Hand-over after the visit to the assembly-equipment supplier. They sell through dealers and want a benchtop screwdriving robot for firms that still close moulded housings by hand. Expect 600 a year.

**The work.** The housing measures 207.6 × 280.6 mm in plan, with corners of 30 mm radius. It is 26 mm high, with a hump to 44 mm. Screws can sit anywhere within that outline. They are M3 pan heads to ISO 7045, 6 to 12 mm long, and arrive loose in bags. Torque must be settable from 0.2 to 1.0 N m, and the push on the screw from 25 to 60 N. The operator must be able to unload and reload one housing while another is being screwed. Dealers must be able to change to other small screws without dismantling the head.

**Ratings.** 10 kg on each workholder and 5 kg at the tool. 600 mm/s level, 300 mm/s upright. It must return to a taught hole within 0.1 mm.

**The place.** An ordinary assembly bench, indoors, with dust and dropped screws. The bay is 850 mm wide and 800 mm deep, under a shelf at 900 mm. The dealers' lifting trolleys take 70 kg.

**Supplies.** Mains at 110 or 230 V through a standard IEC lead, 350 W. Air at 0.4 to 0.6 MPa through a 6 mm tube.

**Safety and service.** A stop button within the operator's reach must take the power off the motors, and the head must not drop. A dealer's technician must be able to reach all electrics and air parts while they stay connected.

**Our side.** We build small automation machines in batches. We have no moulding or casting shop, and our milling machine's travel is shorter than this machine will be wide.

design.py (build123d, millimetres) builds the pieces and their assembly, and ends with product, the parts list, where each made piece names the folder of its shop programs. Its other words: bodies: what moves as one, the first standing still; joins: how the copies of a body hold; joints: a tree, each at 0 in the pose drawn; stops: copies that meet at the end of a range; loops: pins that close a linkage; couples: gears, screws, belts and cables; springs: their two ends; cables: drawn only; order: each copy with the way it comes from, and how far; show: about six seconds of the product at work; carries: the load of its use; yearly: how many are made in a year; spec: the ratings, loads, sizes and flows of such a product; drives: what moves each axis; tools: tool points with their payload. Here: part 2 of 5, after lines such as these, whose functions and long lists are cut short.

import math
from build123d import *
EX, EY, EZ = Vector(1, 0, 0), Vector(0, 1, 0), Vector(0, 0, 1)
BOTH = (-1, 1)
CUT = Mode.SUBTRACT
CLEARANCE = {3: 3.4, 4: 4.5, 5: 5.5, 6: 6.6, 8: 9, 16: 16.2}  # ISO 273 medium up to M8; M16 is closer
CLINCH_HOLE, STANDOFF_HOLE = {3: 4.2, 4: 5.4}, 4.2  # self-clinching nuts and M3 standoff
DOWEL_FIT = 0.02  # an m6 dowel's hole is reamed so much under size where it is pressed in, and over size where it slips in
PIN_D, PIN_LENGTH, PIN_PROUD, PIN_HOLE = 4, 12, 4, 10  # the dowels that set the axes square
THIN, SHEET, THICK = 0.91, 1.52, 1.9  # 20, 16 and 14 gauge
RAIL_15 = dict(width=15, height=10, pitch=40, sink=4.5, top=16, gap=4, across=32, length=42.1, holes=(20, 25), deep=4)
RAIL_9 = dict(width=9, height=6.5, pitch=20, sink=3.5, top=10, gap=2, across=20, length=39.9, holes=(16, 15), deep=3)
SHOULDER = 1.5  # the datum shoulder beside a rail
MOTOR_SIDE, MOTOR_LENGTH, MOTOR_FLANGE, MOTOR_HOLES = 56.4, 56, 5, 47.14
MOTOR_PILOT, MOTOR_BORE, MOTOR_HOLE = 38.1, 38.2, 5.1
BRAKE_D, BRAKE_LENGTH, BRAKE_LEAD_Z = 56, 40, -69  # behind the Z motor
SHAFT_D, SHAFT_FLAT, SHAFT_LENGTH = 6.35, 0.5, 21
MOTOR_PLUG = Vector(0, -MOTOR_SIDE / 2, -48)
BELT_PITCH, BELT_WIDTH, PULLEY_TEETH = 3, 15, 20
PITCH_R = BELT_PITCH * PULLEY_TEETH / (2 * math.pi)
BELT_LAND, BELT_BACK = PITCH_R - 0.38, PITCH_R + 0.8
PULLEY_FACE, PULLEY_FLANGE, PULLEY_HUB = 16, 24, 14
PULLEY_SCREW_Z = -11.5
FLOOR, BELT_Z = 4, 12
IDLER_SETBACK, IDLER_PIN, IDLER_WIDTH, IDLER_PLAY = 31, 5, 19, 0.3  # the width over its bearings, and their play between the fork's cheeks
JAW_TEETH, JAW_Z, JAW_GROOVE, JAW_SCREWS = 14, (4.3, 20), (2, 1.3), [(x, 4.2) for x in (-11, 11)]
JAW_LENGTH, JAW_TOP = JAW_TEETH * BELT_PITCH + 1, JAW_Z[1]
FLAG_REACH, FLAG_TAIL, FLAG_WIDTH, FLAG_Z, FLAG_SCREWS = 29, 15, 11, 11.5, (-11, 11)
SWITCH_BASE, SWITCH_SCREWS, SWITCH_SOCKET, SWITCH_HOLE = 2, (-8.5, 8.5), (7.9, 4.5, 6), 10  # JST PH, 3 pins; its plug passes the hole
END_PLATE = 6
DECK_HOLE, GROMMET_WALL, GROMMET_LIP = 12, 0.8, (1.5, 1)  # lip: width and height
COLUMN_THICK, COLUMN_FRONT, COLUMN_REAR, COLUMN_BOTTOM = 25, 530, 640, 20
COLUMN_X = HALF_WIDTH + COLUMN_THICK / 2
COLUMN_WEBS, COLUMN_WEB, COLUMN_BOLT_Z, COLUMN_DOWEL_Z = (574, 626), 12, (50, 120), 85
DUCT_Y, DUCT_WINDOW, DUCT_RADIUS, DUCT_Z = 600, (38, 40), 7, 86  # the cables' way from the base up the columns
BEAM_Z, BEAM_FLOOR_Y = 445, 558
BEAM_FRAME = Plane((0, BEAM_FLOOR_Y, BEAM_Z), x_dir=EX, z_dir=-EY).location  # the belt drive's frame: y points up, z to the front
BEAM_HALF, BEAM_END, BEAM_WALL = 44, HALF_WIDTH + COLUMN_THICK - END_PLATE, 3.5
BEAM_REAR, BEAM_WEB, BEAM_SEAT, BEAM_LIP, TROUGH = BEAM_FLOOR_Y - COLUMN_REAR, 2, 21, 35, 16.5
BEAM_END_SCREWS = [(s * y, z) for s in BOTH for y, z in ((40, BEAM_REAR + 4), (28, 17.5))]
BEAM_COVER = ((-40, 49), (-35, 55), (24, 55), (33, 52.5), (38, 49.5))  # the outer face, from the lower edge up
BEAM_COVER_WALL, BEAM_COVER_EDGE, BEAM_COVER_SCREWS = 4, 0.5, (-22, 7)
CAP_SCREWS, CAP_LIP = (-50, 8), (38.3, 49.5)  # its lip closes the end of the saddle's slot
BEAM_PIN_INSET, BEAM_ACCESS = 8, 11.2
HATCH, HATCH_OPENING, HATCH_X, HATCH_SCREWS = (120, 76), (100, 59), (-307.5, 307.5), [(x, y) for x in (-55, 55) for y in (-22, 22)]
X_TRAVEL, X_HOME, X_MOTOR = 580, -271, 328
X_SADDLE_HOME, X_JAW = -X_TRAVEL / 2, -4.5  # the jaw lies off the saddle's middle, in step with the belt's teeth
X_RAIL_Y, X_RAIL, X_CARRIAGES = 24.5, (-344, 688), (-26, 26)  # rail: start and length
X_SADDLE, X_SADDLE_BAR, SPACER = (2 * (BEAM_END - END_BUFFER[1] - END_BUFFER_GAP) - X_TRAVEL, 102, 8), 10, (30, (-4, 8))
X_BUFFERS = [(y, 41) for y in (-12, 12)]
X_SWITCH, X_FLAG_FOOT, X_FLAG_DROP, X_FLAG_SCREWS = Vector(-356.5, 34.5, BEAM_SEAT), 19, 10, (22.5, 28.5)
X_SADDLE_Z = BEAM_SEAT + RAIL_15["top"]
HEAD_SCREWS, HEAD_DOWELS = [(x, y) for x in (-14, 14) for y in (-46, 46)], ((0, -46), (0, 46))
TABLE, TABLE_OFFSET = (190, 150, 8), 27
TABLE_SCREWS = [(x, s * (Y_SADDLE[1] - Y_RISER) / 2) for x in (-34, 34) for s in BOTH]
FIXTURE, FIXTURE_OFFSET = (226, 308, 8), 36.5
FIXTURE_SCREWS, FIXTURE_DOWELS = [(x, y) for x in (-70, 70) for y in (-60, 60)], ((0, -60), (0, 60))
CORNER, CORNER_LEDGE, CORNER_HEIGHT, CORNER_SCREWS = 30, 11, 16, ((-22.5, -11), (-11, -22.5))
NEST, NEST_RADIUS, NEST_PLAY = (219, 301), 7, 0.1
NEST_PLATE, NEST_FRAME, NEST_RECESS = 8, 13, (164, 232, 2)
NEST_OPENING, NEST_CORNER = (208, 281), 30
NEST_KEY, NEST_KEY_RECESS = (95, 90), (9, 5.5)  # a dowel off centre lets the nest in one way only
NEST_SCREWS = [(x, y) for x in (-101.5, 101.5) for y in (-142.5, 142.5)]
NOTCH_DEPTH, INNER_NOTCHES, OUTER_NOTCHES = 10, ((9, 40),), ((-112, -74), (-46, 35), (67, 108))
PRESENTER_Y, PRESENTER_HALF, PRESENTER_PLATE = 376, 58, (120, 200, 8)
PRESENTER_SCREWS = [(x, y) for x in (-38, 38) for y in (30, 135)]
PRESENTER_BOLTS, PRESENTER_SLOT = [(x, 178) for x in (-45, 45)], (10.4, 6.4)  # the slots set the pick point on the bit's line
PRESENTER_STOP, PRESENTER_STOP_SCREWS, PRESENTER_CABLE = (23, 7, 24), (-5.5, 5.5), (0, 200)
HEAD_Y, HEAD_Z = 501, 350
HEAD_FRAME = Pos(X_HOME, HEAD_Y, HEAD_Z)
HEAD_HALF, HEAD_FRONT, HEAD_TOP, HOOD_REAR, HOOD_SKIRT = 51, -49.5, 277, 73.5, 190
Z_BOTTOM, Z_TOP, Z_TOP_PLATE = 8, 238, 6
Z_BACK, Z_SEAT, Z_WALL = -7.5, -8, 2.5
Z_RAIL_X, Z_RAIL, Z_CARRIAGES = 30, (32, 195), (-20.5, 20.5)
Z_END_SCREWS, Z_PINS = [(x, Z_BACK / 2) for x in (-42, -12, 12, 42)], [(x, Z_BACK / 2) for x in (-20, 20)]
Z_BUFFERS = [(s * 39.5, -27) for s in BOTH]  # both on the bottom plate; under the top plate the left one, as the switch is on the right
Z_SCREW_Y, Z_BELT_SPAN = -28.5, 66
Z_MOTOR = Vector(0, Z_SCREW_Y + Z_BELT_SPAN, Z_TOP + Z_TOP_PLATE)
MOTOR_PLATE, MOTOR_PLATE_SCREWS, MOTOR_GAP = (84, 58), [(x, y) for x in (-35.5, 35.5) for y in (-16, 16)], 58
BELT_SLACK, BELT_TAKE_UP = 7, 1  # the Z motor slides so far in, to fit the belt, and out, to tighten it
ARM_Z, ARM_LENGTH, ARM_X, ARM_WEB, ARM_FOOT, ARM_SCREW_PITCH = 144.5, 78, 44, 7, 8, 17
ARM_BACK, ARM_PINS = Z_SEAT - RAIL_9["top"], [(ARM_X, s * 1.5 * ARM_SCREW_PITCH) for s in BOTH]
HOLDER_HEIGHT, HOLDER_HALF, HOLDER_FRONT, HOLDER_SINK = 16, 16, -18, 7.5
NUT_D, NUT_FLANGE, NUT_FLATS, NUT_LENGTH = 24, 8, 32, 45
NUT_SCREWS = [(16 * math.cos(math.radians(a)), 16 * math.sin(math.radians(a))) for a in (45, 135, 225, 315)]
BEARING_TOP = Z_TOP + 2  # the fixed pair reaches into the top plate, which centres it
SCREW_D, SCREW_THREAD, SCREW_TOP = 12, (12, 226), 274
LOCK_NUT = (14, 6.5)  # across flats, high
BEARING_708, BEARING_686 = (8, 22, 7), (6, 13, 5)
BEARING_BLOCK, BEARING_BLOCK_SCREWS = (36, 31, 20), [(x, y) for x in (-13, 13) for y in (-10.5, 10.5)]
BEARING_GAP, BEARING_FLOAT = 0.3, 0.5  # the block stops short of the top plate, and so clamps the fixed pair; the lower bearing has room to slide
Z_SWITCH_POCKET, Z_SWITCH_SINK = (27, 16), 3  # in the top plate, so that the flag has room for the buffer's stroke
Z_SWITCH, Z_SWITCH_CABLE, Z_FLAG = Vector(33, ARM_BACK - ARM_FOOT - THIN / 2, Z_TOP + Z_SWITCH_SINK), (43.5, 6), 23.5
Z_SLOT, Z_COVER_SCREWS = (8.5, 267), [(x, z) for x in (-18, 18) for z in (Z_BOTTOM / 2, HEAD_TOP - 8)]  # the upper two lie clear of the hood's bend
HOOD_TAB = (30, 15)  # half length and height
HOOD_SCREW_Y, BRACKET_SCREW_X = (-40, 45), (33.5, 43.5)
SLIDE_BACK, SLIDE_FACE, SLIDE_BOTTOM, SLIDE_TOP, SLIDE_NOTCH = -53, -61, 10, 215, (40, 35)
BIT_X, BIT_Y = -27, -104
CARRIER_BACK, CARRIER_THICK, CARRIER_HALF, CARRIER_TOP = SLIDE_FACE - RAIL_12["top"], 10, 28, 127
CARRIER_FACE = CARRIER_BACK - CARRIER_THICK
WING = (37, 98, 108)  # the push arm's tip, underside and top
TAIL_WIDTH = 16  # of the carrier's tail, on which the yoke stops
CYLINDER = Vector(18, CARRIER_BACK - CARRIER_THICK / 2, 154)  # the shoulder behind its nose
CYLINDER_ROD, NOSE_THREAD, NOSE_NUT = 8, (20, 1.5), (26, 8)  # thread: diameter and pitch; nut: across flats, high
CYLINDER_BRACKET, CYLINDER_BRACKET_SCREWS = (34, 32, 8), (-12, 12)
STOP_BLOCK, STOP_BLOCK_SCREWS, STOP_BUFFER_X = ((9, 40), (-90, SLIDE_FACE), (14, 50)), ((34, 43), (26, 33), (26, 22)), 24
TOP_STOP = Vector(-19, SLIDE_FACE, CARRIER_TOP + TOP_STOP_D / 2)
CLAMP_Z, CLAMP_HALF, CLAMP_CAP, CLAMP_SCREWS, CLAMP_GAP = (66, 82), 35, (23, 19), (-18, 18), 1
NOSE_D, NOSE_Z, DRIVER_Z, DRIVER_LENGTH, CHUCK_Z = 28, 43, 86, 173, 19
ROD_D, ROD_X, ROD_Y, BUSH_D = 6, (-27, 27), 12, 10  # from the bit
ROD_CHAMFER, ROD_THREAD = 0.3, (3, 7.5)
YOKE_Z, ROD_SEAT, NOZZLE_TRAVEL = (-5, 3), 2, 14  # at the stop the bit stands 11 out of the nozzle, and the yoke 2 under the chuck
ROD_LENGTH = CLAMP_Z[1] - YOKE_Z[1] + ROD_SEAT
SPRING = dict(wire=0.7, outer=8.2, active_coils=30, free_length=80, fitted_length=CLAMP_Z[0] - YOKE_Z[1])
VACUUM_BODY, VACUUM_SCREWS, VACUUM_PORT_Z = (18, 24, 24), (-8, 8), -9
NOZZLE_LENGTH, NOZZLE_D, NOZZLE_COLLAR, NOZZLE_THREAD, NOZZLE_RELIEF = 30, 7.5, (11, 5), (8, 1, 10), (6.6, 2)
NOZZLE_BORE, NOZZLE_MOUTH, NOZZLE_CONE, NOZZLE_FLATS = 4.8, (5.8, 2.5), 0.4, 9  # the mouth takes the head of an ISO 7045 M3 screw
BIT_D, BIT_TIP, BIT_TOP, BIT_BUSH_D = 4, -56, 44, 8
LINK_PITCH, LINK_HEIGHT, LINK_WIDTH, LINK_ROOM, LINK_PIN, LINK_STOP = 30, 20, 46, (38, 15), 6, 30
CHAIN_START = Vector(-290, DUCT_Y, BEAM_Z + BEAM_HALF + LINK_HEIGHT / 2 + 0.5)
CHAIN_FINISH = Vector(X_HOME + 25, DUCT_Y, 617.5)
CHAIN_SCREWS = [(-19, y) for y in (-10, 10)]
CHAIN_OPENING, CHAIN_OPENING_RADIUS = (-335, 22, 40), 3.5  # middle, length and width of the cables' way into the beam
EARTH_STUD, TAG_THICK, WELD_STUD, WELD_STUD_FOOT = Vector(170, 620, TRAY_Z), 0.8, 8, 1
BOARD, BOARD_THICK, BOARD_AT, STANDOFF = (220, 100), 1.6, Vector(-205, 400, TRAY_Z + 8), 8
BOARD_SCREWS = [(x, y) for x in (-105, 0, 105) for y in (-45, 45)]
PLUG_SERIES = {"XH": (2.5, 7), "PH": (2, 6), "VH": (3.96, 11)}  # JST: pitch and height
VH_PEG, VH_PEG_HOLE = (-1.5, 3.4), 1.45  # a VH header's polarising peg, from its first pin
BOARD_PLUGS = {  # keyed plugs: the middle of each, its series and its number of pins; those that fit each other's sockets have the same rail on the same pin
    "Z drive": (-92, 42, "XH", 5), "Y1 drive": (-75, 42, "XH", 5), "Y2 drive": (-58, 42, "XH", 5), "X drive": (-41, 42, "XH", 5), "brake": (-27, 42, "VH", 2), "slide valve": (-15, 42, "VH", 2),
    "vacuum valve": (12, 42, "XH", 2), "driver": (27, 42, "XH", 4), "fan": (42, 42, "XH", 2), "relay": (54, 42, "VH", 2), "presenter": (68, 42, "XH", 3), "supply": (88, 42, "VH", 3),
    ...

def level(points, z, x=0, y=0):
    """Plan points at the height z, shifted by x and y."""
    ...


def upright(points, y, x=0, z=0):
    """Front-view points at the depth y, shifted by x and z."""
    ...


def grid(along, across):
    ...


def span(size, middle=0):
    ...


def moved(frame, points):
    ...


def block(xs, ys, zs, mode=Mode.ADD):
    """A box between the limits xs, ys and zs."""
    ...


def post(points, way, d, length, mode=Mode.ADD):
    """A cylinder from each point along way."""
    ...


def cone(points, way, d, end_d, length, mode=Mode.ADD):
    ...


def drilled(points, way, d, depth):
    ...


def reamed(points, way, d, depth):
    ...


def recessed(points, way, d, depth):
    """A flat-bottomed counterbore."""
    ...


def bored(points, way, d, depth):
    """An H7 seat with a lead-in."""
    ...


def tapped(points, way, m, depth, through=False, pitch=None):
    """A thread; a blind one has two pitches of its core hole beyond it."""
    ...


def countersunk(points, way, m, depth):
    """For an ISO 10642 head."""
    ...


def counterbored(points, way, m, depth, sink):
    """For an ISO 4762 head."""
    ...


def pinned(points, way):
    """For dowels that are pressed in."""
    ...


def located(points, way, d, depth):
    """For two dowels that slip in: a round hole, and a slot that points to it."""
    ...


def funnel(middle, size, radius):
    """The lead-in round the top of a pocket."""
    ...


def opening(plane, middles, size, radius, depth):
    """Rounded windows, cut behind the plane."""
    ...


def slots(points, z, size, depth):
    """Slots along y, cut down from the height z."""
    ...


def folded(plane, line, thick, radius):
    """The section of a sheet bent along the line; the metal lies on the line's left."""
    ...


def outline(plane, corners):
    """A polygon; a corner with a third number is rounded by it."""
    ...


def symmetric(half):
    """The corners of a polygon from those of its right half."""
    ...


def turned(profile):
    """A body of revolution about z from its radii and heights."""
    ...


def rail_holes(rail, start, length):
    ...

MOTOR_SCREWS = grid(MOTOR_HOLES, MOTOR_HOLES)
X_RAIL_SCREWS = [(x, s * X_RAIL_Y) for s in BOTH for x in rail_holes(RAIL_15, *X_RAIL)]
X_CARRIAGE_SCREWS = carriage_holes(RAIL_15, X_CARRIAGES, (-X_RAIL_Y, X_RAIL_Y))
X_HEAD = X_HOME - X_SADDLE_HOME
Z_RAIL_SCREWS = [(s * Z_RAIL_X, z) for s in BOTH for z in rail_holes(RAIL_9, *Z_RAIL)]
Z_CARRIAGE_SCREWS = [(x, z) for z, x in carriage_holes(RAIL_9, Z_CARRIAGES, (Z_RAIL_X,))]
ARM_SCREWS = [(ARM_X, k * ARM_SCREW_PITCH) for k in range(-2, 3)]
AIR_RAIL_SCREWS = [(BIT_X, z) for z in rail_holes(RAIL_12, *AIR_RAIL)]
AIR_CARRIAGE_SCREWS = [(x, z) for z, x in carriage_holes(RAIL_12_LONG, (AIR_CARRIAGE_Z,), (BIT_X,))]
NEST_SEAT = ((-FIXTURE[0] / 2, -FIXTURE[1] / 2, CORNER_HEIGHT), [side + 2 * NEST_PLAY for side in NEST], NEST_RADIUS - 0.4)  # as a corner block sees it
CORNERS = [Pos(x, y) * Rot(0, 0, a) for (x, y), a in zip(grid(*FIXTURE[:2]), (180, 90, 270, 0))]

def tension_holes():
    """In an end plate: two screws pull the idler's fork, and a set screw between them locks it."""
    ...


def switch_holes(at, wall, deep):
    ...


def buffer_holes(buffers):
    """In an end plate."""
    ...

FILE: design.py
def make_table():
    """In the fixture's frame, as on the right; the left one is turned round."""
    middle = TABLE_OFFSET - FIXTURE_OFFSET
    with BuildPart() as table:
        with BuildSketch():
            with Locations((middle, 0)):
                RectangleRounded(*TABLE[:2], 4)
        extrude(amount=-TABLE[2])
        counterbored([(y - FIXTURE_OFFSET, x, 0) for x, y in TABLE_SCREWS], EZ, 4, TABLE[2], 4.5)
        tapped(level(FIXTURE_SCREWS, 0), EZ, 5, TABLE[2], through=True)
        reamed(level(FIXTURE_DOWELS, 0), EZ, 5 - DOWEL_FIT, TABLE[2])
    return table.part


# ================================================================ fixtures
def make_fixture_base():
    width, length, thick = FIXTURE
    with BuildPart() as base:
        with BuildSketch() as plan:
            RectangleRounded(width, length, 10)
            with Locations((-width / 2, -25), (width / 2, -25)):
                RectangleRounded(24, 90, 8, mode=CUT)  # room for the fingers that lift the nest
        extrude(amount=thick)
        drilled(level(FIXTURE_SCREWS, thick), EZ, CLEARANCE[5], thick)
        located(level(FIXTURE_DOWELS, thick), EZ, 5, thick)
        reamed(level([NEST_KEY], thick), EZ, 5 - DOWEL_FIT, thick)
        tapped([p for corner in CORNERS for p in moved(corner, level(CORNER_SCREWS, thick))], EZ, 4, thick, through=True)
    return base.part


def make_corner_block():
    """Carries and locates a corner of the nest. Its origin is the base's corner."""
    middle, size, radius = NEST_SEAT
    with BuildPart() as corner:
        extrude(outline(Plane.XY, [(0, 0, 10), (-CORNER, 0), (-CORNER, -CORNER), (0, -CORNER)]), amount=CORNER_HEIGHT)
        opening(Plane(middle), [(0, 0)], size, radius, CORNER_HEIGHT - CORNER_LEDGE)
        funnel(*NEST_SEAT)
        counterbored(level(CORNER_SCREWS, CORNER_LEDGE), EZ, 4, CORNER_LEDGE, 5)
    return corner.part


def make_nest_plate():
    with BuildPart() as plate:
        with BuildSketch():
            RectangleRounded(*NEST, NEST_RADIUS)
        extrude(amount=NEST_PLATE)
        opening(Plane.XY.offset(NEST_PLATE), [(0, 0)], NEST_RECESS[:2], 5, NEST_RECESS[2])  # round corners
        countersunk(level(NEST_SCREWS, 0), -EZ, 4, NEST_PLATE)
        recessed(level([NEST_KEY], 0), -EZ, *NEST_KEY_RECESS)
    return plate.part


def nest_frame(side):
    """The rim round the workpiece, with finger notches: three on the outer side, one on the inner."""
    with BuildPart() as frame:
        with BuildSketch():
            RectangleRounded(*NEST, NEST_RADIUS)
            RectangleRounded(*NEST_OPENING, NEST_CORNER, mode=CUT)
        extrude(amount=NEST_FRAME)
        funnel((0, 0, NEST_FRAME), NEST_OPENING, NEST_CORNER)
        for wall, notches in ((side, OUTER_NOTCHES), (-side, INNER_NOTCHES)):
            for limits in notches:
                block(span(30, wall * NEST[0] / 2), limits, (NEST_FRAME - NOTCH_DEPTH, NEST_FRAME), CUT)
        tapped(level(NEST_SCREWS, 0), -EZ, 4, 9.2)
    return frame.part


def make_left_nest_frame():
    return nest_frame(-1)


def make_right_nest_frame():
    return nest_frame(1)


def make_presenter_plate():
    width, length, thick = PRESENTER_PLATE
    with BuildPart() as plate:
        with BuildSketch():
            with Locations((0, length / 2 - PRESENTER_STOP[1] - 2)):
                RectangleRounded(width, length, 3)
        extrude(amount=thick)
        slots(PRESENTER_BOLTS, thick, PRESENTER_SLOT, thick)
        countersunk(level(PRESENTER_SCREWS, 0), -EZ, 4, thick)
        countersunk([(x, -PRESENTER_STOP[1] / 2, 0) for x in PRESENTER_STOP_SCREWS], -EZ, 3, thick)
    return plate.part


def make_presenter_stop():
    width, thick, high = PRESENTER_STOP
    foot = PRESENTER_PLATE[2]
    with BuildPart() as stop:
        block(span(width), (-thick, 0), (foot, foot + high))
        drilled([(x, -thick, foot + high - 4.5) for x in PRESENTER_STOP_SCREWS], -EY, CLEARANCE[3], thick)
        tapped([(x, -thick / 2, foot) for x in PRESENTER_STOP_SCREWS], -EZ, 3, 9)
    return stop.part


# ================================================================ beam
def beam_bar():
    """The beam's extrusion: a box for motor and cables behind, two hollow rail seats beside the belt's trough, and two lips."""
    inner, seat = BEAM_HALF - BEAM_WALL, BEAM_SEAT + SHOULDER
    half = [(BEAM_HALF, BEAM_REAR, 1.5), (BEAM_HALF, BEAM_LIP), (BEAM_HALF - 2.5, BEAM_LIP), (BEAM_HALF - 2.5, BEAM_SEAT - 0.5), (X_RAIL_Y + 14, BEAM_SEAT - 0.5), (X_RAIL_Y + 14, seat), (TROUGH, seat), (TROUGH, 0, 1)]
    hollow = [(inner - 4.5, BEAM_REAR + 3), (inner - 4.5, BEAM_REAR + 8), (inner, BEAM_REAR + 8), (inner, -FLOOR, 2)]
    with BuildPart() as bar:
        extrude(outline(Plane.YZ, symmetric(half)), amount=BEAM_END, both=True)
        extrude(outline(Plane.YZ, symmetric(hollow)), amount=BEAM_END, both=True, mode=CUT)
        for s in BOTH:
            extrude(outline(Plane.YZ, [(s * y, z, 0.5) for y in (21, inner) for z in ((BEAM_WEB, 14) if y < inner else (14, BEAM_WEB))]), amount=BEAM_END, both=True, mode=CUT)
    return bar.part


CHAIN_BEAM_SCREWS = moved(BEAM_FRAME.inverse(), level(CHAIN_SCREWS, BEAM_Z + BEAM_HALF, CHAIN_START.X, CHAIN_START.Y))
BEAM_BOLTS = [(s * COLUMN_X, BEAM_FLOOR_Y - y) for s in BOTH for y in COLUMN_WEBS[::-1]]
BEAM_PINS = [(s * (COLUMN_X - BEAM_PIN_INSET), BEAM_FLOOR_Y - COLUMN_WEBS[0]) for s in BOTH]


def make_beam():
    duct = BEAM_FLOOR_Y - DUCT_Y
    with BuildPart() as beam:
        add(beam_bar())
        block(span(2 * BEAM_END), (-X_RAIL_Y - RAIL_15["width"] / 2, X_RAIL_Y + 15), (BEAM_SEAT, BEAM_SEAT + SHOULDER), CUT)  # rail seats and the datum shoulder
        tapped(level(X_RAIL_SCREWS, BEAM_SEAT), EZ, 3, 7, through=True)
        bored([(X_MOTOR, 0, BEAM_SEAT)], EZ, MOTOR_BORE, BEAM_SEAT + FLOOR)
        tapped(level(MOTOR_SCREWS, -FLOOR, X_MOTOR), -EZ, 4, FLOOR + BEAM_WEB, through=True)
        switch_holes(X_SWITCH, 7, BEAM_SEAT + FLOOR)
        for x in HATCH_X:  # on the left for threading the cables, on the right for the motor and its plug
            opening(Plane((x, 0, BEAM_REAR), x_dir=EX, z_dir=-EZ), [(0, 0)], HATCH_OPENING, 5, 3)
            tapped(level(HATCH_SCREWS, BEAM_REAR, x), -EZ, 3, 3, through=True)
        opening(Plane((CHAIN_OPENING[0], BEAM_HALF, duct), x_dir=EX, z_dir=EY), [(0, 0)], CHAIN_OPENING[1:], CHAIN_OPENING_RADIUS, BEAM_WALL)
        opening(Plane((0, -BEAM_HALF, duct), x_dir=EX, z_dir=-EY), [(s * BEAM_END, 0) for s in BOTH], (32, CHAIN_OPENING[2]), CHAIN_OPENING_RADIUS, BEAM_WALL)  # into the columns
        drilled(upright(BEAM_BOLTS, -BEAM_HALF), -EY, CLEARANCE[6], BEAM_WALL)
        located(upright(BEAM_PINS, -BEAM_HALF), -EY, PIN_D, BEAM_WALL)
        drilled(upright(BEAM_BOLTS, BEAM_HALF), EY, BEAM_ACCESS, BEAM_WALL)  # the bolts and their key go in here
        tapped([(s * COLUMN_X, BEAM_HALF, z) for s in BOTH for z in CAP_SCREWS] + CHAIN_BEAM_SCREWS, EY, 3, BEAM_WALL, through=True)
        for s in BOTH:
            tapped([(s * BEAM_END, y, z) for y, z in BEAM_END_SCREWS], s * EX, 4, 7.2)
    return beam.part


def make_beam_cover():
    half = BEAM_END + END_PLATE
    with BuildPart() as cover:
        extrude(folded(Plane.YZ, BEAM_COVER[::-1], BEAM_COVER_WALL, 2), amount=half, both=True)
        tips = [face for face in cover.faces() if math.isclose(face.area, 2 * half * BEAM_COVER_WALL, rel_tol=1e-4)]
        fillet([edge for tip in tips for edge in tip.edges().filter_by(Axis.X)], BEAM_COVER_EDGE)
        drilled([(s * (BEAM_END + END_PLATE / 2), y, BEAM_COVER[1][1]) for s in BOTH for y in BEAM_COVER_SCREWS], EZ, CLEARANCE[3], BEAM_COVER_WALL)
    return cover.part


def beam_plate(idler):
    front = BEAM_COVER[1][1] - BEAM_COVER_WALL
    corners = [(-BEAM_HALF, BEAM_REAR, 1.5), (BEAM_HALF, BEAM_REAR, 1.5), (BEAM_HALF, BEAM_LIP), (31.4, front - 2.4), (22.5, front), (-31.5, front), (-BEAM_HALF, BEAM_LIP + 4)]
    with BuildPart() as plate:
        extrude(outline(Plane.YZ, corners), amount=-END_PLATE)
        drilled([(-END_PLATE, y, z) for y, z in BEAM_END_SCREWS], -EX, CLEARANCE[4], END_PLATE)
        tapped([(-END_PLATE / 2, y, front) for y in BEAM_COVER_SCREWS], EZ, 3, 7)
        buffer_holes(X_BUFFERS)
        if idler:
            tension_holes()
    return plate.part


def make_beam_idler_plate():
    return beam_plate(True)


def make_beam_end_plate():
    return beam_plate(False)


def make_beam_cap():
    """Covers the bolts' holes and the end of the saddle's slot, at each end of the beam's top."""
    low, front = CAP_LIP
    with BuildPart() as cap:
        extrude(folded(Plane.YZ, [(SHEET, BEAM_REAR), (SHEET, front), (low - BEAM_HALF, front)], SHEET, SHEET), amount=COLUMN_THICK / 2, both=True)
        drilled([(0, SHEET, z) for z in CAP_SCREWS], EY, CLEARANCE[3], SHEET)
    return cap.part


def make_motor_hatch():
    with BuildPart() as hatch:
        with BuildSketch():
            RectangleRounded(*HATCH, 3)
            with GridLocations(9, 1, 10, 1):
                SlotOverall(50, 4, rotation=90, mode=CUT)
        extrude(amount=-SHEET)
        drilled(level(HATCH_SCREWS, 0), EZ, CLEARANCE[3], SHEET)
    return hatch.part


def make_x_saddle():
    """Passes through the slots above and below the cover; its two bars carry the head, and its ends meet the buffers"""
    length, height, thick = X_SADDLE
    face, front = X_SADDLE_Z + thick, BEAM_FLOOR_Y - HEAD_Y
    with BuildPart() as saddle:
        block(span(length), span(height), (X_SADDLE_Z, front))
        block(span(length), span(height - 2 * X_SADDLE_BAR), (face, front), CUT)
        counterbored(level(X_CARRIAGE_SCREWS, face), EZ, 3, thick, 3.4)
        drilled(level(JAW_SCREWS, face, X_JAW), EZ, CLEARANCE[3], thick)
        tapped(level(HEAD_SCREWS, front, X_HEAD), EZ, 5, 11)
        reamed(level(HEAD_DOWELS, front, X_HEAD), EZ, 5 - DOWEL_FIT, front - X_SADDLE_Z)
        tapped([(-length / 2, y, X_SADDLE_Z + thick / 2) for y in X_FLAG_SCREWS], -EX, 3, 6)
    return saddle.part


def make_jaw_spacer():
    with BuildPart() as spacer:
        block(span(SPACER[0]), SPACER[1], (JAW_TOP, X_SADDLE_Z))
        drilled(level(JAW_SCREWS, X_SADDLE_Z), EZ, CLEARANCE[3], X_SADDLE_Z - JAW_TOP)
    return spacer.part


def make_x_flag():
    """On the saddle's left end; its vane reaches back into the home switch"""
    end, vane, thick = -X_SADDLE[0] / 2, X_SWITCH.Y + THIN / 2, X_SADDLE[2]
    with BuildPart() as flag:
        extrude(folded(Plane.XY.offset(X_SADDLE_Z - X_FLAG_DROP), [(end, X_FLAG_FOOT), (end, vane), (X_SWITCH.X - X_SADDLE_HOME, vane)], THIN, THIN), amount=X_FLAG_DROP + thick)
        block((end - 2 * THIN - 1.5, end), (X_FLAG_FOOT, vane), (X_SADDLE_Z - X_FLAG_DROP, X_SADDLE_Z), CUT)  # clear of the rail
        drilled([(end, y, X_SADDLE_Z + thick / 2) for y in X_FLAG_SCREWS], EX, CLEARANCE[3], THIN)
    return flag.part


# ================================================================ Z unit
def z_bar(extra=0):
    """The Z housing's extrusion: a channel with two ribs for the rails."""
    rib = (Z_RAIL_X - 7.5, Z_RAIL_X + 7.5, Z_SEAT - SHOULDER)
    half = [(HEAD_HALF, 0, 1.5), (HEAD_HALF, HEAD_FRONT), (HEAD_HALF - Z_WALL, HEAD_FRONT), (HEAD_HALF - Z_WALL, Z_BACK, 2), (rib[1], Z_BACK), rib[1:], (rib[0], rib[2]), (rib[0], Z_BACK)]
    with BuildPart() as bar:
        extrude(outline(Plane.XY.offset(Z_BOTTOM - extra), symmetric(half)), amount=Z_TOP - Z_BOTTOM + 2 * extra)
    return bar.part


def make_z_housing():
    with BuildPart() as housing:
        add(z_bar())
        block((-Z_RAIL_X - 10, Z_RAIL_X + RAIL_9["width"] / 2), (Z_SEAT - SHOULDER, Z_SEAT), (Z_BOTTOM, Z_TOP), CUT)  # rail seats and the datum shoulder
        tapped(upright(Z_RAIL_SCREWS, Z_SEAT), -EY, 3, -Z_SEAT, through=True)
        drilled(upright(HEAD_SCREWS, Z_BACK, z=BEAM_Z - HEAD_Z), -EY, CLEARANCE[5], -Z_BACK)
        reamed(upright(HEAD_DOWELS, Z_BACK, z=BEAM_Z - HEAD_Z), -EY, 5 + DOWEL_FIT, -Z_BACK)
        for z, way in ((Z_BOTTOM, -EZ), (Z_TOP, EZ)):
            tapped(level(Z_END_SCREWS, z), way, 4, 10)
            pinned(level(Z_PINS, z), way)
    return housing.part


def make_z_bottom_plate():
    with BuildPart() as plate:
        block(span(2 * HEAD_HALF), (HEAD_FRONT, 0), (0, Z_BOTTOM))
        bored([(0, Z_SCREW_Y, Z_BOTTOM)], EZ, BEARING_686[1], BEARING_686[2] + 2 * BEARING_FLOAT)  # the floating bearing
        drilled([(0, Z_SCREW_Y, Z_BOTTOM)], EZ, 10.5, Z_BOTTOM)
        drilled(level(Z_END_SCREWS, Z_BOTTOM), EZ, CLEARANCE[4], Z_BOTTOM)
        located(level(Z_PINS, Z_BOTTOM), EZ, PIN_D, Z_BOTTOM)
        tapped(level(Z_BUFFERS, Z_BOTTOM), EZ, 4, Z_BOTTOM, through=True)
        tapped(upright(Z_COVER_SCREWS[::2], HEAD_FRONT), -EY, 3, 7.5)
    return plate.part


def make_z_top_plate():
    """Carries the screw's fixed bearings and, on a fork behind the housing, the motor's plate"""
    top, half, rear = Z_TOP + Z_TOP_PLATE, HEAD_HALF - SHEET, HOOD_REAR - SHEET
    middle, floor = Z_TOP + Z_TOP_PLATE / 2, Z_TOP_PLATE - Z_SWITCH_SINK
    with BuildPart() as plate:
        block(span(2 * half), (HEAD_FRONT, rear), (Z_TOP, top))
        opening(Plane.XY.offset(top), [(0, rear)], (MOTOR_GAP, 2 * (rear - Z_MOTOR.Y + BELT_SLACK) + MOTOR_GAP), 5, Z_TOP_PLATE)
        drilled([(0, Z_SCREW_Y, top)], EZ, 19, Z_TOP_PLATE)
        bored([(0, Z_SCREW_Y, Z_TOP)], -EZ, BEARING_708[1], BEARING_TOP - Z_TOP)
        located(level(Z_PINS, top), EZ, PIN_D, Z_TOP_PLATE)
        tapped(level(MOTOR_PLATE_SCREWS, top, y=Z_MOTOR.Y), EZ, 4, Z_TOP_PLATE, through=True)
        drilled(level(BEARING_BLOCK_SCREWS, top, y=Z_SCREW_Y), EZ, CLEARANCE[4], Z_TOP_PLATE)
        countersunk(level(Z_END_SCREWS, top), EZ, 4, Z_TOP_PLATE)
        tapped(level(Z_BUFFERS[:1], top), EZ, 4, Z_TOP_PLATE, through=True)
        opening(Plane.XY.offset(Z_SWITCH.Z), [(Z_SWITCH.X, Z_SWITCH.Y)], Z_SWITCH_POCKET, 3.5, Z_SWITCH_SINK)
        switch_holes(Z_SWITCH + EZ * floor, floor, floor)
        opening(Plane.XY.offset(top), [(half, Z_SWITCH_CABLE[1])], (2 * (half - Z_SWITCH_CABLE[0]) + 7, 7), 3.4, Z_TOP_PLATE)  # the switch's lead is laid in from the side
        tapped([(x, rear, middle) for x in BRACKET_SCREW_X], EY, 3, 7.5)
        for s in BOTH:
            tapped([(s * half, y, middle) for y in HOOD_SCREW_Y], s * EX, 3, 7.5)
    return plate.part


def make_z_motor_plate():
    """The Z motor hangs from it; it slides on the top plate to tighten the belt"""
    with BuildPart() as plate:
        with BuildSketch():
            RectangleRounded(*MOTOR_PLATE, 10)
        extrude(amount=FLOOR)
        slots([(x, y + (BELT_SLACK - BELT_TAKE_UP) / 2) for x, y in MOTOR_PLATE_SCREWS], FLOOR, (CLEARANCE[4] + BELT_SLACK + BELT_TAKE_UP, CLEARANCE[4]), FLOOR)
        bored([(0, 0, 0)], -EZ, MOTOR_BORE, FLOOR)
        tapped(level(MOTOR_SCREWS, 0), -EZ, 4, FLOOR, through=True)
    return plate.part


def make_bearing_block():
    """Takes a pair of 708 angular-contact bearings, which the top plate clamps"""
    width, deep, high = BEARING_BLOCK
    with BuildPart() as housing:
        with BuildSketch():
            RectangleRounded(width, deep, 3)
        extrude(amount=-high)
        bored([(0, 0, 0)], EZ, BEARING_708[1], 2 * BEARING_708[2] - BEARING_GAP - (BEARING_TOP - Z_TOP))
        drilled([(0, 0, 0)], EZ, 19, high)
        tapped(level(BEARING_BLOCK_SCREWS, 0), EZ, 4, 9.5)
    return housing.part


def make_z_arm():
    """Sits on two carriages and reaches through a slot in the cover; the left one is turned over."""
    foot, web = ARM_BACK - ARM_FOOT, span(ARM_WEB, ARM_X)
    with BuildPart() as arm:
        block((Z_RAIL_X - 11.5, web[1]), (foot, ARM_BACK), span(ARM_LENGTH))
        block(web, (SLIDE_BACK, foot), span(ARM_LENGTH))
        counterbored(upright(Z_CARRIAGE_SCREWS, foot), -EY, 3, ARM_FOOT, 4.5)
        tapped([(Z_RAIL_X, foot, 0)], -EY, 5, ARM_FOOT, through=True)
        tapped([(Z_RAIL_X, foot, Z_FLAG + z) for z in FLAG_SCREWS], -EY, 3, ARM_FOOT, through=True)
        tapped(upright(ARM_SCREWS, SLIDE_BACK), -EY, 4, 10)
        pinned(upright(ARM_PINS, SLIDE_BACK), -EY)
    return arm.part


def make_nut_holder():
    """Bridges the two arms. Its origin is on the screw's axis"""
    foot, front, top, tip = ARM_BACK - ARM_FOOT - Z_SCREW_Y, HOLDER_FRONT, HOLDER_HEIGHT / 2, Z_RAIL_X + 8
    with BuildPart() as holder:
        extrude(outline(Plane.XY, symmetric([(tip, front), (tip, foot), (HOLDER_HALF, foot, 2.5), (HOLDER_HALF, NUT_FLATS / 2)])), amount=top, both=True)
        bored([(0, 0, top)], EZ, NUT_D + 0.1, HOLDER_HEIGHT)
        tapped(level(NUT_SCREWS, top), EZ, 4, HOLDER_HEIGHT, through=True)
        counterbored([(s * Z_RAIL_X, front, 0) for s in BOTH], -EY, 5, foot - front, HOLDER_SINK)
    return holder.part


def make_z_cover():
    """The housing's walls close its two slots, so it draws out upward behind the slide plate: screw, nut and carriages are greased with the tool in place."""
    edge, high = ARM_X - Z_SLOT[0] / 2, Z_SLOT[1]
    with BuildPart() as cover:
        extrude(outline(Plane.XZ.offset(-HEAD_FRONT), symmetric([(edge, 0, 1), (edge, high, 1), (HEAD_HALF, high, 1), (HEAD_HALF, HEAD_TOP, 3)])), amount=SHEET)
        drilled(upright(Z_COVER_SCREWS, HEAD_FRONT - SHEET), -EY, CLEARANCE[3], SHEET)
    return cover.part


def make_hood():
    """Covers the Z belt and the motor."""
    middle, end = Z_TOP + Z_TOP_PLATE / 2, HOOD_REAR - 2 * SHEET - 0.5
    with BuildPart() as hood:
        line = [(HEAD_HALF, HOOD_SKIRT), (HEAD_HALF, HEAD_TOP), (-HEAD_HALF, HEAD_TOP), (-HEAD_HALF, HOOD_SKIRT)]
        extrude(folded(Plane.XZ.offset(-HEAD_FRONT), line, SHEET, SHEET), amount=end - HEAD_FRONT, dir=EY)
        block(span(3 * HEAD_HALF), (HEAD_FRONT, 0.5), (HOOD_SKIRT, Z_TOP), CUT)
        extrude(folded(Plane.YZ, [(HOOD_REAR, HOOD_SKIRT + 15), (HOOD_REAR, HEAD_TOP), (end - 5, HEAD_TOP)], SHEET, SHEET), amount=HEAD_HALF - 2 * SHEET - 0.5, both=True)
        root = HEAD_FRONT + 2 * SHEET + 1.5
        block(span(2 * HOOD_TAB[0] + 4), (HEAD_FRONT, root), (Z_TOP, HEAD_TOP), CUT)  # bend reliefs
        extrude(folded(Plane.YZ, [(root, HEAD_TOP), (HEAD_FRONT, HEAD_TOP), (HEAD_FRONT, HEAD_TOP - HOOD_TAB[1])], SHEET, SHEET), amount=HOOD_TAB[0], both=True)
        drilled(upright(Z_COVER_SCREWS[1::2], HEAD_FRONT), -EY, CLINCH_HOLE[3], SHEET)
        for s in BOTH:
            drilled([(s * HEAD_HALF, y, middle) for y in HOOD_SCREW_Y], s * EX, CLEARANCE[3], SHEET)
        drilled([(x, HOOD_REAR, middle) for x in BRACKET_SCREW_X], EY, CLEARANCE[3], SHEET)
    return hood.part


CHAIN_HEAD = CHAIN_FINISH - HEAD_FRAME.position
CHAIN_SHELF = CHAIN_HEAD.Z - LINK_HEIGHT / 2


def make_chain_bracket():
    middle, (left, right), end = Z_TOP + Z_TOP_PLATE / 2, span(20, CHAIN_HEAD.X + CHAIN_SCREWS[0][0]), BRACKET_SCREW_X[1] + 5
    with BuildPart() as bracket:
        extrude(folded(Plane.YZ.offset(left), [(CHAIN_HEAD.Y + LINK_WIDTH / 2, CHAIN_SHELF), (HOOD_REAR, CHAIN_SHELF), (HOOD_REAR, middle - 7)], THICK, THICK), amount=right - left, dir=EX)
        block((right, end), (HOOD_REAR, HOOD_REAR + THICK), (middle - 7, middle + 9))
        drilled([(x, HOOD_REAR + THICK, middle) for x in BRACKET_SCREW_X], EY, CLEARANCE[3], THICK)
        drilled(level(CHAIN_SCREWS, CHAIN_SHELF, CHAIN_HEAD.X, CHAIN_HEAD.Y), EZ, CLINCH_HOLE[3], THICK)
    return bracket.part


# ================================================================ Z slide, air slide and nozzle
def make_slide_plate():
    thick, (notch_x, notch_z) = SLIDE_BACK - SLIDE_FACE, SLIDE_NOTCH
    half = [(notch_x, SLIDE_BOTTOM, 3), (notch_x, notch_z, 7), (HEAD_HALF, notch_z), (HEAD_HALF, SLIDE_TOP, 2)]
    with BuildPart() as plate:
        extrude(outline(Plane.XZ.offset(-SLIDE_BACK), symmetric(half)), amount=thick)
        drilled(upright([(s * x, z) for s in BOTH for x, z in ARM_SCREWS], SLIDE_FACE, z=ARM_Z), -EY, CLEARANCE[4], thick)
        located(upright([(-x, z) for x, z in ARM_PINS], SLIDE_FACE, z=ARM_Z), -EY, PIN_D, thick)  # on the left arm
        tapped(upright(AIR_RAIL_SCREWS, SLIDE_FACE), -EY, 3, thick, through=True)
        tapped([TOP_STOP], -EY, 5, thick, through=True)
        tapped(upright(STOP_BLOCK_SCREWS, SLIDE_FACE), -EY, 4, thick, through=True)
        countersunk([(CYLINDER.X + x, SLIDE_BACK, CYLINDER.Z - CYLINDER_BRACKET[2] / 2) for x in CYLINDER_BRACKET_SCREWS], EY, 4, thick)
    return plate.part

def make_cylinder_bracket():
    """Its origin is the cylinder's shoulder."""
    width, deep, thick = CYLINDER_BRACKET
    back = SLIDE_FACE - CYLINDER.Y
    with BuildPart() as bracket:
        extrude(outline(Plane.XY, symmetric([(width / 2, back - deep, 10), (width / 2, back)])), amount=-thick)
        drilled([(0, 0, 0)], EZ, NOSE_THREAD[0] + 0.5, thick)  # M20 x 1.5 nose
        tapped([(x, back, -thick / 2) for x in CYLINDER_BRACKET_SCREWS], EY, 4, 9.5)
    return bracket.part


def make_stop_block():
    xs, ys, zs = STOP_BLOCK
    with BuildPart() as stop:
        block(xs, ys, zs)
        counterbored(upright(STOP_BLOCK_SCREWS, ys[0]), -EY, 4, ys[1] - ys[0], 5)
        tapped([(STOP_BUFFER_X, CYLINDER.Y, zs[1])], EZ, 4, 9.5)
    return stop.part


def make_driver_carrier():
    """Rides on the air slide's carriage; the cylinder pushes its arm down onto the buffer, and its tail ends the nozzle's travel."""
    left, right = span(2 * CARRIER_HALF, BIT_X)
    tip, under, top = WING
    (near, far), end = span(TAIL_WIDTH, BIT_X), YOKE_Z[1] + NOZZLE_TRAVEL
    tail = [(near, CLAMP_Z[0], 7), (near, end), (far, end), (far, CLAMP_Z[0], 7)]
    corners = [(left, CLAMP_Z[0]), *tail, (right, CLAMP_Z[0]), (right, under, 3.5), (tip, under), (tip, top), (right, top, 3.5), (right, CARRIER_TOP, 8), (left, CARRIER_TOP, 8)]
    with BuildPart() as carrier:
        extrude(outline(Plane.XZ.offset(-CARRIER_BACK), corners), amount=CARRIER_THICK)
        counterbored(upright(AIR_CARRIAGE_SCREWS, CARRIER_FACE), -EY, 3, CARRIER_THICK, 3)
        countersunk([(BIT_X + x, CARRIER_BACK, sum(CLAMP_Z) / 2) for x in CLAMP_SCREWS], EY, 4, CARRIER_THICK)
        tapped([(CYLINDER.X, CYLINDER.Y, top)], EZ, 6, top - under, through=True)
    return carrier.part


def clamp_half(corners):
    """One half of the driver's split clamp, about the bit."""
    with BuildPart() as half:
        extrude(outline(Plane.XY.offset(CLAMP_Z[0]), symmetric(corners)), amount=CLAMP_Z[1] - CLAMP_Z[0])
        post([(0, 0, CLAMP_Z[0])], EZ, NOSE_D, CLAMP_Z[1] - CLAMP_Z[0], CUT)
    return half.part


def make_driver_clamp():
    back = CARRIER_FACE - BIT_Y
    with BuildPart() as clamp:
        add(clamp_half([(CLAMP_HALF, CLAMP_GAP / 2, 4), (CLAMP_HALF, back)]))
        reamed([(x, ROD_Y, CLAMP_Z[1]) for x in ROD_X], EZ, BUSH_D, CLAMP_Z[1] - CLAMP_Z[0])  # H7: the sintered bushes come oversize
        tapped([(x, back, sum(CLAMP_Z) / 2) for x in CLAMP_SCREWS], EY, 4, back - CLAMP_GAP / 2, through=True)
    return clamp.part


def make_clamp_cap():
    half, deep = CLAMP_CAP
    with BuildPart() as cap:
        add(clamp_half([(half, -deep, 1), (half, -CLAMP_GAP / 2)]))
        drilled([(x, -deep, sum(CLAMP_Z) / 2) for x in CLAMP_SCREWS], -EY, CLEARANCE[4], deep - CLAMP_GAP / 2)
    return cap.part


def make_guide_rod():
    with BuildPart() as rod:
        post([(0, 0, 0)], EZ, ROD_D, ROD_LENGTH)
        chamfer(rod.edges().filter_by(GeomType.CIRCLE), ROD_CHAMFER)
        tapped([(0, 0, 0)], -EZ, *ROD_THREAD)
        tapped([(0, 0, ROD_LENGTH)], EZ, *ROD_THREAD)
    return rod.part


def make_nozzle_spring():
    with BuildPart() as spring:
        post([(0, 0, 0)], EZ, SPRING["outer"], SPRING["fitted_length"])
        post([(0, 0, 0)], EZ, SPRING["outer"] - 2 * SPRING["wire"], SPRING["fitted_length"], CUT)
    return spring.part


def make_yoke():
    """Hangs on the two rods and carries the bit's bush. Its tongue stops on the carrier's tail."""
    (low, top), (width, deep, _) = YOKE_Z, VACUUM_BODY
    half = [(width / 2, -deep / 2), (width / 2, ROD_Y - 6, 3.5), (ROD_X[1] + 6, ROD_Y - 6, 4), (ROD_X[1] + 6, ROD_Y + 6, 4), (TAIL_WIDTH / 2, ROD_Y + 6, 3.5), (TAIL_WIDTH / 2, CARRIER_BACK - BIT_Y, 2)]
    with BuildPart() as yoke:
        extrude(outline(Plane.XY.offset(low), symmetric(half)), amount=top - low)
        reamed([(0, 0, top)], EZ, BIT_BUSH_D, top - low)  # H7: the sintered bush comes oversize
        recessed([(x, ROD_Y, top) for x in ROD_X], EZ, ROD_D + 0.1, ROD_SEAT)
        drilled([(x, ROD_Y, top) for x in ROD_X], EZ, CLEARANCE[3], top - low)
        countersunk([(0, y, top) for y in VACUUM_SCREWS], EZ, 3, top - low)
    return yoke.part


def make_vacuum_body():
    """The chamber round the bit: an O-ring above, a port on each side, the nozzle below. Its origin is on its top."""
    width, deep, high = VACUUM_BODY
    m, pitch, length = NOZZLE_THREAD
    with BuildPart() as body:
        block(span(width), span(deep), (-high, 0))
        recessed([(0, 0, 0)], EZ, 6.5, 1.9)  # O-ring 4 x 1.5
        drilled([(0, 0, 0)], EZ, BIT_D + 0.6, high)
        tapped([(0, y, 0) for y in VACUUM_SCREWS], EZ, 3, 9)
        recessed([(0, 0, -high)], -EZ, m - pitch, high - 5.5)
        tapped([(0, 0, -high)], -EZ, m, length + 1.5, pitch=pitch)
        for s in BOTH:
            tapped([(s * width / 2, 0, VACUUM_PORT_Z)], s * EX, 5, 5.3)
    return body.part


def make_nozzle():
    """Its origin is on its collar's upper face."""
    (m, pitch, thread), (relief_d, relief), (collar_d, collar) = NOZZLE_THREAD, NOZZLE_RELIEF, NOZZLE_COLLAR
    with BuildPart() as nozzle:
        turned([(0, thread), (m / 2 - 0.7, thread), (m / 2, thread - 0.7), (m / 2, relief), (relief_d / 2, relief), (relief_d / 2, 0), (collar_d / 2, 0), (collar_d / 2, -collar),
                (NOZZLE_D / 2, -collar - (collar_d - NOZZLE_D) / 2), (NOZZLE_D / 2, -NOZZLE_LENGTH), (0, -NOZZLE_LENGTH)])
        drilled([(0, 0, thread)], EZ, NOZZLE_BORE, thread + NOZZLE_LENGTH)
        recessed([(0, 0, -NOZZLE_LENGTH)], -EZ, *NOZZLE_MOUTH)
        cone([(0, 0, -NOZZLE_LENGTH)], EZ, NOZZLE_MOUTH[0] + 2 * NOZZLE_CONE, NOZZLE_MOUTH[0], NOZZLE_CONE, CUT)  # centres the screw's head
        for s in BOTH:  # for a spanner
            block((s * NOZZLE_FLATS / 2, s * collar_d), span(collar_d), (-2 * collar, 0), CUT)
    return nozzle.part


def make_controller_board():
    first_pins = [(x - (count - 1) * PLUG_SERIES[series][0] / 2, y) for x, y, series, count in BOARD_PLUGS.values() if series == "VH"]
    with BuildPart() as board:
        with BuildSketch():
            Rectangle(*BOARD)
        extrude(amount=BOARD_THICK)
        drilled(level(BOARD_SCREWS, BOARD_THICK), EZ, 3.2, BOARD_THICK)
        drilled(level(first_pins, BOARD_THICK, *VH_PEG), EZ, VH_PEG_HOLE, BOARD_THICK)
    return board.part


# ================================================================ standard parts
def socket(z, across, depth):
    """A hexagon socket, down from z."""
    with BuildSketch(Plane.XY.offset(z)) as hexagon:
        RegularPolygon(across / 2, 6, major_radius=False)
    extrude(hexagon.sketch, amount=-depth, mode=CUT)


def shank(m, length):
    return [(m / 2, -length + 0.12 * m), (0.38 * m, -length), (0, -length)]


def make_cap_screw(m, length):
    """ISO 4762"""
    d, key = {3: (5.5, 2.5), 4: (7, 3), 5: (8.5, 4), 6: (10, 5), 8: (13, 6)}[m]
    with BuildPart() as screw:
        turned([(0, m), (d / 2 - m / 10, m), (d / 2, 0.9 * m), (d / 2, 0), (m / 2, 0), *shank(m, length)])
        socket(m, key, 0.55 * m)
    return screw.part


def make_button_screw(m, length):
    """ISO 7380"""
    r, high, key = 0.95 * m, 0.55 * m, {3: 2, 4: 2.5, 5: 3}[m]
    with BuildPart() as screw:
        with BuildSketch(Plane.XZ):
            with BuildLine():
                Polyline((r, 0.15 * high), (r, 0), (m / 2, 0), *shank(m, length), (0, high), (0.45 * r, high))
                RadiusArc((0.45 * r, high), (r, 0.15 * high), 1.1 * r)
            make_face()
        revolve(axis=Axis.Z)
        socket(high, key, 0.6 * high)
    return screw.part


def make_countersunk_screw(m, length):
    """ISO 10642"""
    with BuildPart() as screw:
        turned([(0, 0), (1.12 * m, 0), (m / 2, -0.62 * m), *shank(m, length)])
        socket(0, {3: 2, 4: 2.5, 5: 3}[m], 0.4 * m)
    return screw.part


def make_set_screw(m, length):
    """ISO 4026"""
    with BuildPart() as screw:
        turned([(0, 0), (m / 2, 0), *shank(m, length)])
        socket(0, m / 2, m / 2)
    return screw.part


def make_dowel(d, length):
    """ISO 2338"""
    with BuildPart() as pin:
        post([(0, 0, 0)], EZ, d, length)
        chamfer(pin.edges().filter_by(GeomType.CIRCLE), d / 10)
    return pin.part


def make_nut(m, across, high):
    with BuildPart() as nut:
        with BuildSketch():
            RegularPolygon(across / 2, 6, major_radius=False)
            Circle(m / 2, mode=CUT)
        extrude(amount=high)
    return nut.part


def make_ring(bore, d, high):
    """A washer, a bush, a standoff or a bearing's inner ring."""
    with BuildPart() as ring:
        post([(0, 0, 0)], EZ, d, high)
        drilled([(0, 0, high)], EZ, bore, high)
    return ring.part


def make_outer_ring(inner, d, high):
    """With the balls and shields, which lie back from its faces."""
    land = 0.42 * d
    with BuildPart() as ring:
        turned([(inner / 2 + 0.05, 0.3), (land, 0.3), (land, 0), (d / 2, 0), (d / 2, high), (land, high), (land, high - 0.3), (inner / 2 + 0.05, high - 0.3)])
    return ring.part


def make_clinch_nut(m, d):
    with BuildPart() as nut:
        turned([(m / 2, -0.9), (CLINCH_HOLE[m] / 2, -0.9), (CLINCH_HOLE[m] / 2, 0), (d / 2, 0), (d / 2, m / 2), (m / 2, m / 2)])
    return nut.part


def make_earth_stud():
    with BuildPart() as stud:
        post([(0, 0, 0)], EZ, 4, 12)
    return stud.part


def make_weld_stud():
    with BuildPart() as stud:
        post([(0, 0, 0)], EZ, 5.5, WELD_STUD_FOOT)
        post([(0, 0, 0)], EZ, 4, WELD_STUD)
    return stud.part


def make_o_ring():
    with BuildPart() as ring:
        Torus(BIT_D / 2 + 0.75, 0.75)
    return ring.part


def make_bumper(d, tip, high, seat, m, recess):
    """A rubber foot or buffer on z = 0, with a recess for its screw."""
    with BuildPart() as bumper:
        turned([(m / 2 + 0.15, 0), (d / 2, 0), (tip / 2, high, 1), (recess / 2, high), (recess / 2, seat), (m / 2 + 0.15, seat)])
    return bumper.part


def make_cable_bush(hole, deep):
    """Lines a drilled hole under z = 0"""
    r, (wide, high) = hole / 2, GROMMET_LIP
    with BuildPart() as bush:
        turned([(r - GROMMET_WALL, -deep), (r, -deep), (r, 0), (r + wide, 0), (r + wide, high), (r - GROMMET_WALL, high)])
    return bush.part


def make_grommet(size, radius, deep):
    """Lines a window under z = 0"""
    wide, high = GROMMET_LIP
    with BuildPart() as grommet:
        for grow, height in ((0, -deep), (wide, high)):
            with BuildSketch():
                RectangleRounded(size[0] + 2 * grow, size[1] + 2 * grow, radius + grow)
            extrude(amount=height)
        opening(Plane.XY.offset(high), [(0, 0)], [side - 2 * GROMMET_WALL for side in size], radius - GROMMET_WALL, deep + high)
    return grommet.part


def make_stud_buffer(d, high, stud):
    """A urethane buffer on z = 0, with an M4 stud."""
    with BuildPart() as buffer:
        turned([(0, high), (d / 2, high, 1), (d / 2, 0), (2, 0), *shank(4, stud)])
    return buffer.part


# ================================================================ guides and drives
def rail_section(rail, play=0):
    half, top = rail["width"] / 2 + play, rail["height"]
    return symmetric([(half, 0), (half, top - 3.6), (half - 0.8, top - 2.8), (half - 0.8, top - 2), (half, top - 1.2), (half, top + play)])


def make_rail(rail, length):
    holes = [(x, 0, rail["height"]) for x in rail_holes(rail, 0, length)]
    with BuildPart() as guide:
        extrude(outline(Plane.YZ, rail_section(rail)), amount=length)
        recessed(holes, EZ, 6, rail["sink"])
        drilled(holes, EZ, 3.5, rail["height"])
    return guide.part


def make_carriage(rail):
    steel = rail["length"] - 13
    with BuildPart() as carriage:
        block(span(steel), span(rail["across"]), (rail["gap"], rail["top"]))
        block(span(rail["length"]), span(rail["across"] - 0.6), (rail["gap"], rail["top"] - 0.4))  # end caps and wipers
        extrude(outline(Plane.YZ, rail_section(rail, 0.05)), amount=rail["length"], both=True, mode=CUT)
        tapped(level(grid(*rail["holes"]), rail["top"]), EZ, 3, rail["deep"])
    return carriage.part


def make_motor():
    """NEMA 23. Its flange lies on z = 0, and its keyed socket faces -y."""
    with BuildPart() as motor:
        with BuildSketch():
            RectangleRounded(MOTOR_SIDE, MOTOR_SIDE, 4.5)
        extrude(amount=-MOTOR_FLANGE)
        with BuildSketch():
            Rectangle(MOTOR_SIDE, MOTOR_SIDE)
            with Locations(*grid(MOTOR_SIDE, MOTOR_SIDE)):
                RectangleRounded(19, 19, 4.5, mode=CUT)
        extrude(amount=-MOTOR_LENGTH)
        post([(0, 0, 0)], EZ, MOTOR_PILOT, 1.6)
        drilled([(0, 0, 1.6)], EZ, SHAFT_D + 0.1, 46.7)
        drilled([(0, 0, -11.5)], EZ, 26.2, 31)
        drilled(level(MOTOR_SCREWS, 0), EZ, MOTOR_HOLE, MOTOR_FLANGE)
        block(span(16), (MOTOR_PLUG.Y, MOTOR_PLUG.Y + 4), span(7, MOTOR_PLUG.Z), CUT)
    return motor.part


def make_brake_motor():
    """The same motor, with its spring-applied brake behind it."""
    with BuildPart() as motor:
        add(make_motor())
        post([(0, 0, -MOTOR_LENGTH)], -EZ, BRAKE_D, BRAKE_LENGTH)
    return motor.part


def shaft_flat(d, zs):
    block((d / 2 - SHAFT_FLAT, d), span(d), zs, CUT)


def make_motor_shaft():
    with BuildPart() as shaft:
        turned([(0, SHAFT_LENGTH), (SHAFT_D / 2 - 0.4, SHAFT_LENGTH), (SHAFT_D / 2, SHAFT_LENGTH - 0.4), (SHAFT_D / 2, -12), (13, -12), (13, -42), (SHAFT_D / 2, -42), (SHAFT_D / 2, -45), (0, -45)])
        shaft_flat(SHAFT_D, (2, SHAFT_LENGTH))
    return shaft.part


def toothed_wheel():
    """Twenty HTD 3M grooves between two flanges, about the belt's middle."""
    with BuildSketch() as teeth:
        Circle(BELT_LAND)
        with PolarLocations(BELT_LAND, PULLEY_TEETH):
            SlotOverall(2 * JAW_GROOVE[1], JAW_GROOVE[0] + 0.1, mode=CUT)
    extrude(teeth.sketch, amount=PULLEY_FACE / 2, both=True)
    for s in BOTH:
        post([(0, 0, s * PULLEY_FACE / 2)], s * EZ, PULLEY_FLANGE, 1)


PULLEY_SCREWS = [(way * PULLEY_HUB / 2 + EZ * PULLEY_SCREW_Z, way) for way in (EX, EY)]


def make_pulley():
    with BuildPart() as pulley:
        toothed_wheel()
        post([(0, 0, -PULLEY_FACE / 2)], -EZ, PULLEY_HUB, 6)
        drilled([(0, 0, PULLEY_FACE)], EZ, SHAFT_D + 0.02, 2 * PULLEY_FACE)
        for at, way in PULLEY_SCREWS:
            tapped([at], way, 3, PULLEY_HUB / 2 - 1, through=True)
    return pulley.part


def bearing_pair(play):
    """Two 685 ball bearings and their spacer, as the idler holds them."""
    half = [(5.5 + play, PULLEY_FACE / 2 + 1), (5.5 + play, 4 - play), (3.5 + play, 4 - play)]
    return half + [(r, -z) for r, z in half[::-1]]


def make_idler():
    with BuildPart() as idler:
        toothed_wheel()
        revolve(outline(Plane.XZ, [(0, PULLEY_FACE / 2 + 1), *bearing_pair(0.05), (0, -PULLEY_FACE / 2 - 1)]), Axis.Z, mode=CUT)
    return idler.part


def make_idler_bearings():
    end, face = IDLER_WIDTH / 2, PULLEY_FACE / 2 + 1
    with BuildPart() as bearings:
        turned([(IDLER_PIN / 2, end), (3.5, end), (3.5, face), *bearing_pair(0), (3.5, -face), (3.5, -end), (IDLER_PIN / 2, -end)])
    return bearings.part


def make_belt(centres):
    """An HTD 3M belt round two pulleys, at x = 0 and x = centres. The ends of an open one butt in the middle of its clamp."""
    wrap = math.pi * PITCH_R

    def point(along, out):
        back, along = divmod(along % (2 * (centres + wrap)), centres + wrap)
        turn = max(along - centres, 0) / PITCH_R
        x, y = min(along, centres) + (PITCH_R + out) * math.sin(turn), (PITCH_R + out) * math.cos(turn)
        return (centres - x, -y) if back else (x, y)

    tooth = ((-0.9, -0.36), (-0.4, -1.5), (0.4, -1.5), (0.9, -0.36))
    teeth = [point(k * BELT_PITCH + along, out) for k in range(2 * centres // BELT_PITCH + PULLEY_TEETH) for along, out in tooth]
    with BuildSketch() as back:
        with Locations((centres / 2, 0)):
            SlotCenterToCenter(centres, 2 * BELT_BACK)
    with BuildPart() as belt:
        extrude(Face(back.wire(), [Wire.make_polygon(teeth)]), amount=BELT_WIDTH, dir=EZ, clean=False)
    return belt.part


def make_home_switch():
    """Its keyed socket hangs below, and comes up with it when its two screws are out."""
    long, wide, deep = SWITCH_SOCKET
    with BuildPart() as switch:
        block(span(long), span(wide), (-deep, 0))
        block(span(long - 1), span(wide - 1), (-deep, -1), CUT)
        block(span(3), (0, wide), (-deep, -1), CUT)  # the key
        block(span(24), span(13), (0, SWITCH_BASE))
        block(span(6), span(13), (0, FLAG_Z + 0.5))
        block(span(6), span(5), (SWITCH_BASE + 1, FLAG_Z + 0.5), CUT)
        drilled([(x, 0, SWITCH_BASE) for x in SWITCH_SCREWS], EZ, 3.2, SWITCH_BASE)
    return switch.part


LOWER_BEARING_Z = Z_BOTTOM - BEARING_686[2] - BEARING_FLOAT


def make_ball_screw():
    """12 x 20, with its ends machined for the bearings, the lock nut and the pulley."""
    (low, high), journal, nut_end = SCREW_THREAD, BEARING_708[0] / 2, BEARING_TOP + LOCK_NUT[1]
    shoulder = LOWER_BEARING_Z + BEARING_686[2]
    with BuildPart() as screw:
        turned([(0, 2), (2.6, 2), (BEARING_686[0] / 2, 2.4), (BEARING_686[0] / 2, shoulder), (journal, shoulder), (journal, low), (SCREW_D / 2, low), (SCREW_D / 2, high), (journal, high),
                (journal, nut_end), (SHAFT_D / 2, nut_end), (SHAFT_D / 2, SCREW_TOP - 0.4), (SHAFT_D / 2 - 0.4, SCREW_TOP), (0, SCREW_TOP)])
        shaft_flat(SHAFT_D, (SCREW_TOP - 15, SCREW_TOP))
    return screw.part


def make_ball_nut():
    """Its flange stands on z = 0, with four flats."""
    with BuildPart() as nut:
        with BuildSketch():
            Circle(20)
            Rectangle(NUT_FLATS, NUT_FLATS, mode=Mode.INTERSECT)
        extrude(amount=NUT_FLANGE)
        post([(0, 0, 0)], -EZ, NUT_D, NUT_LENGTH - NUT_FLANGE)
        drilled([(0, 0, NUT_FLANGE)], EZ, SCREW_D + 0.1, NUT_LENGTH)
        drilled(level(NUT_SCREWS, NUT_FLANGE), EZ, CLEARANCE[4], NUT_FLANGE)
    return nut.part


# ================================================================ drag chain
def link_end(x, way, pins):
    """The side plates at a pivot: inner ones with pins, or outer ones with holes. They run from x along way."""
    r, outer, inner = LINK_HEIGHT / 2, LINK_WIDTH / 2, LINK_ROOM[0] / 2
    middle = (outer + inner) / 2
    for s in BOTH:
        near, far = (inner, middle - 0.1) if pins else (middle + 0.1, outer)
        post([(x, s * near, 0)], s * EY, LINK_HEIGHT, far - near)
        block((x, x + way * (r + 1)), (s * near, s * far), (-r, r))
        if pins:
            post([(x, s * far, 0)], s * EY, LINK_PIN, outer - far)
        else:
            drilled([(x, s * far, 0)], s * EY, LINK_PIN + 0.2, far - near)


def make_chain_link():
    r, (wide, high) = LINK_HEIGHT / 2, LINK_ROOM
    with BuildPart() as link:
        block((r + 0.3, LINK_PITCH - r - 0.3), span(LINK_WIDTH), (-r, r))
        block((5, LINK_PITCH - 5), span(wide - 0.4), (-r, r))
        block((0, LINK_PITCH), span(wide), span(high), CUT)
        link_end(0, 1, False)
        link_end(LINK_PITCH, -1, True)
    return link.part
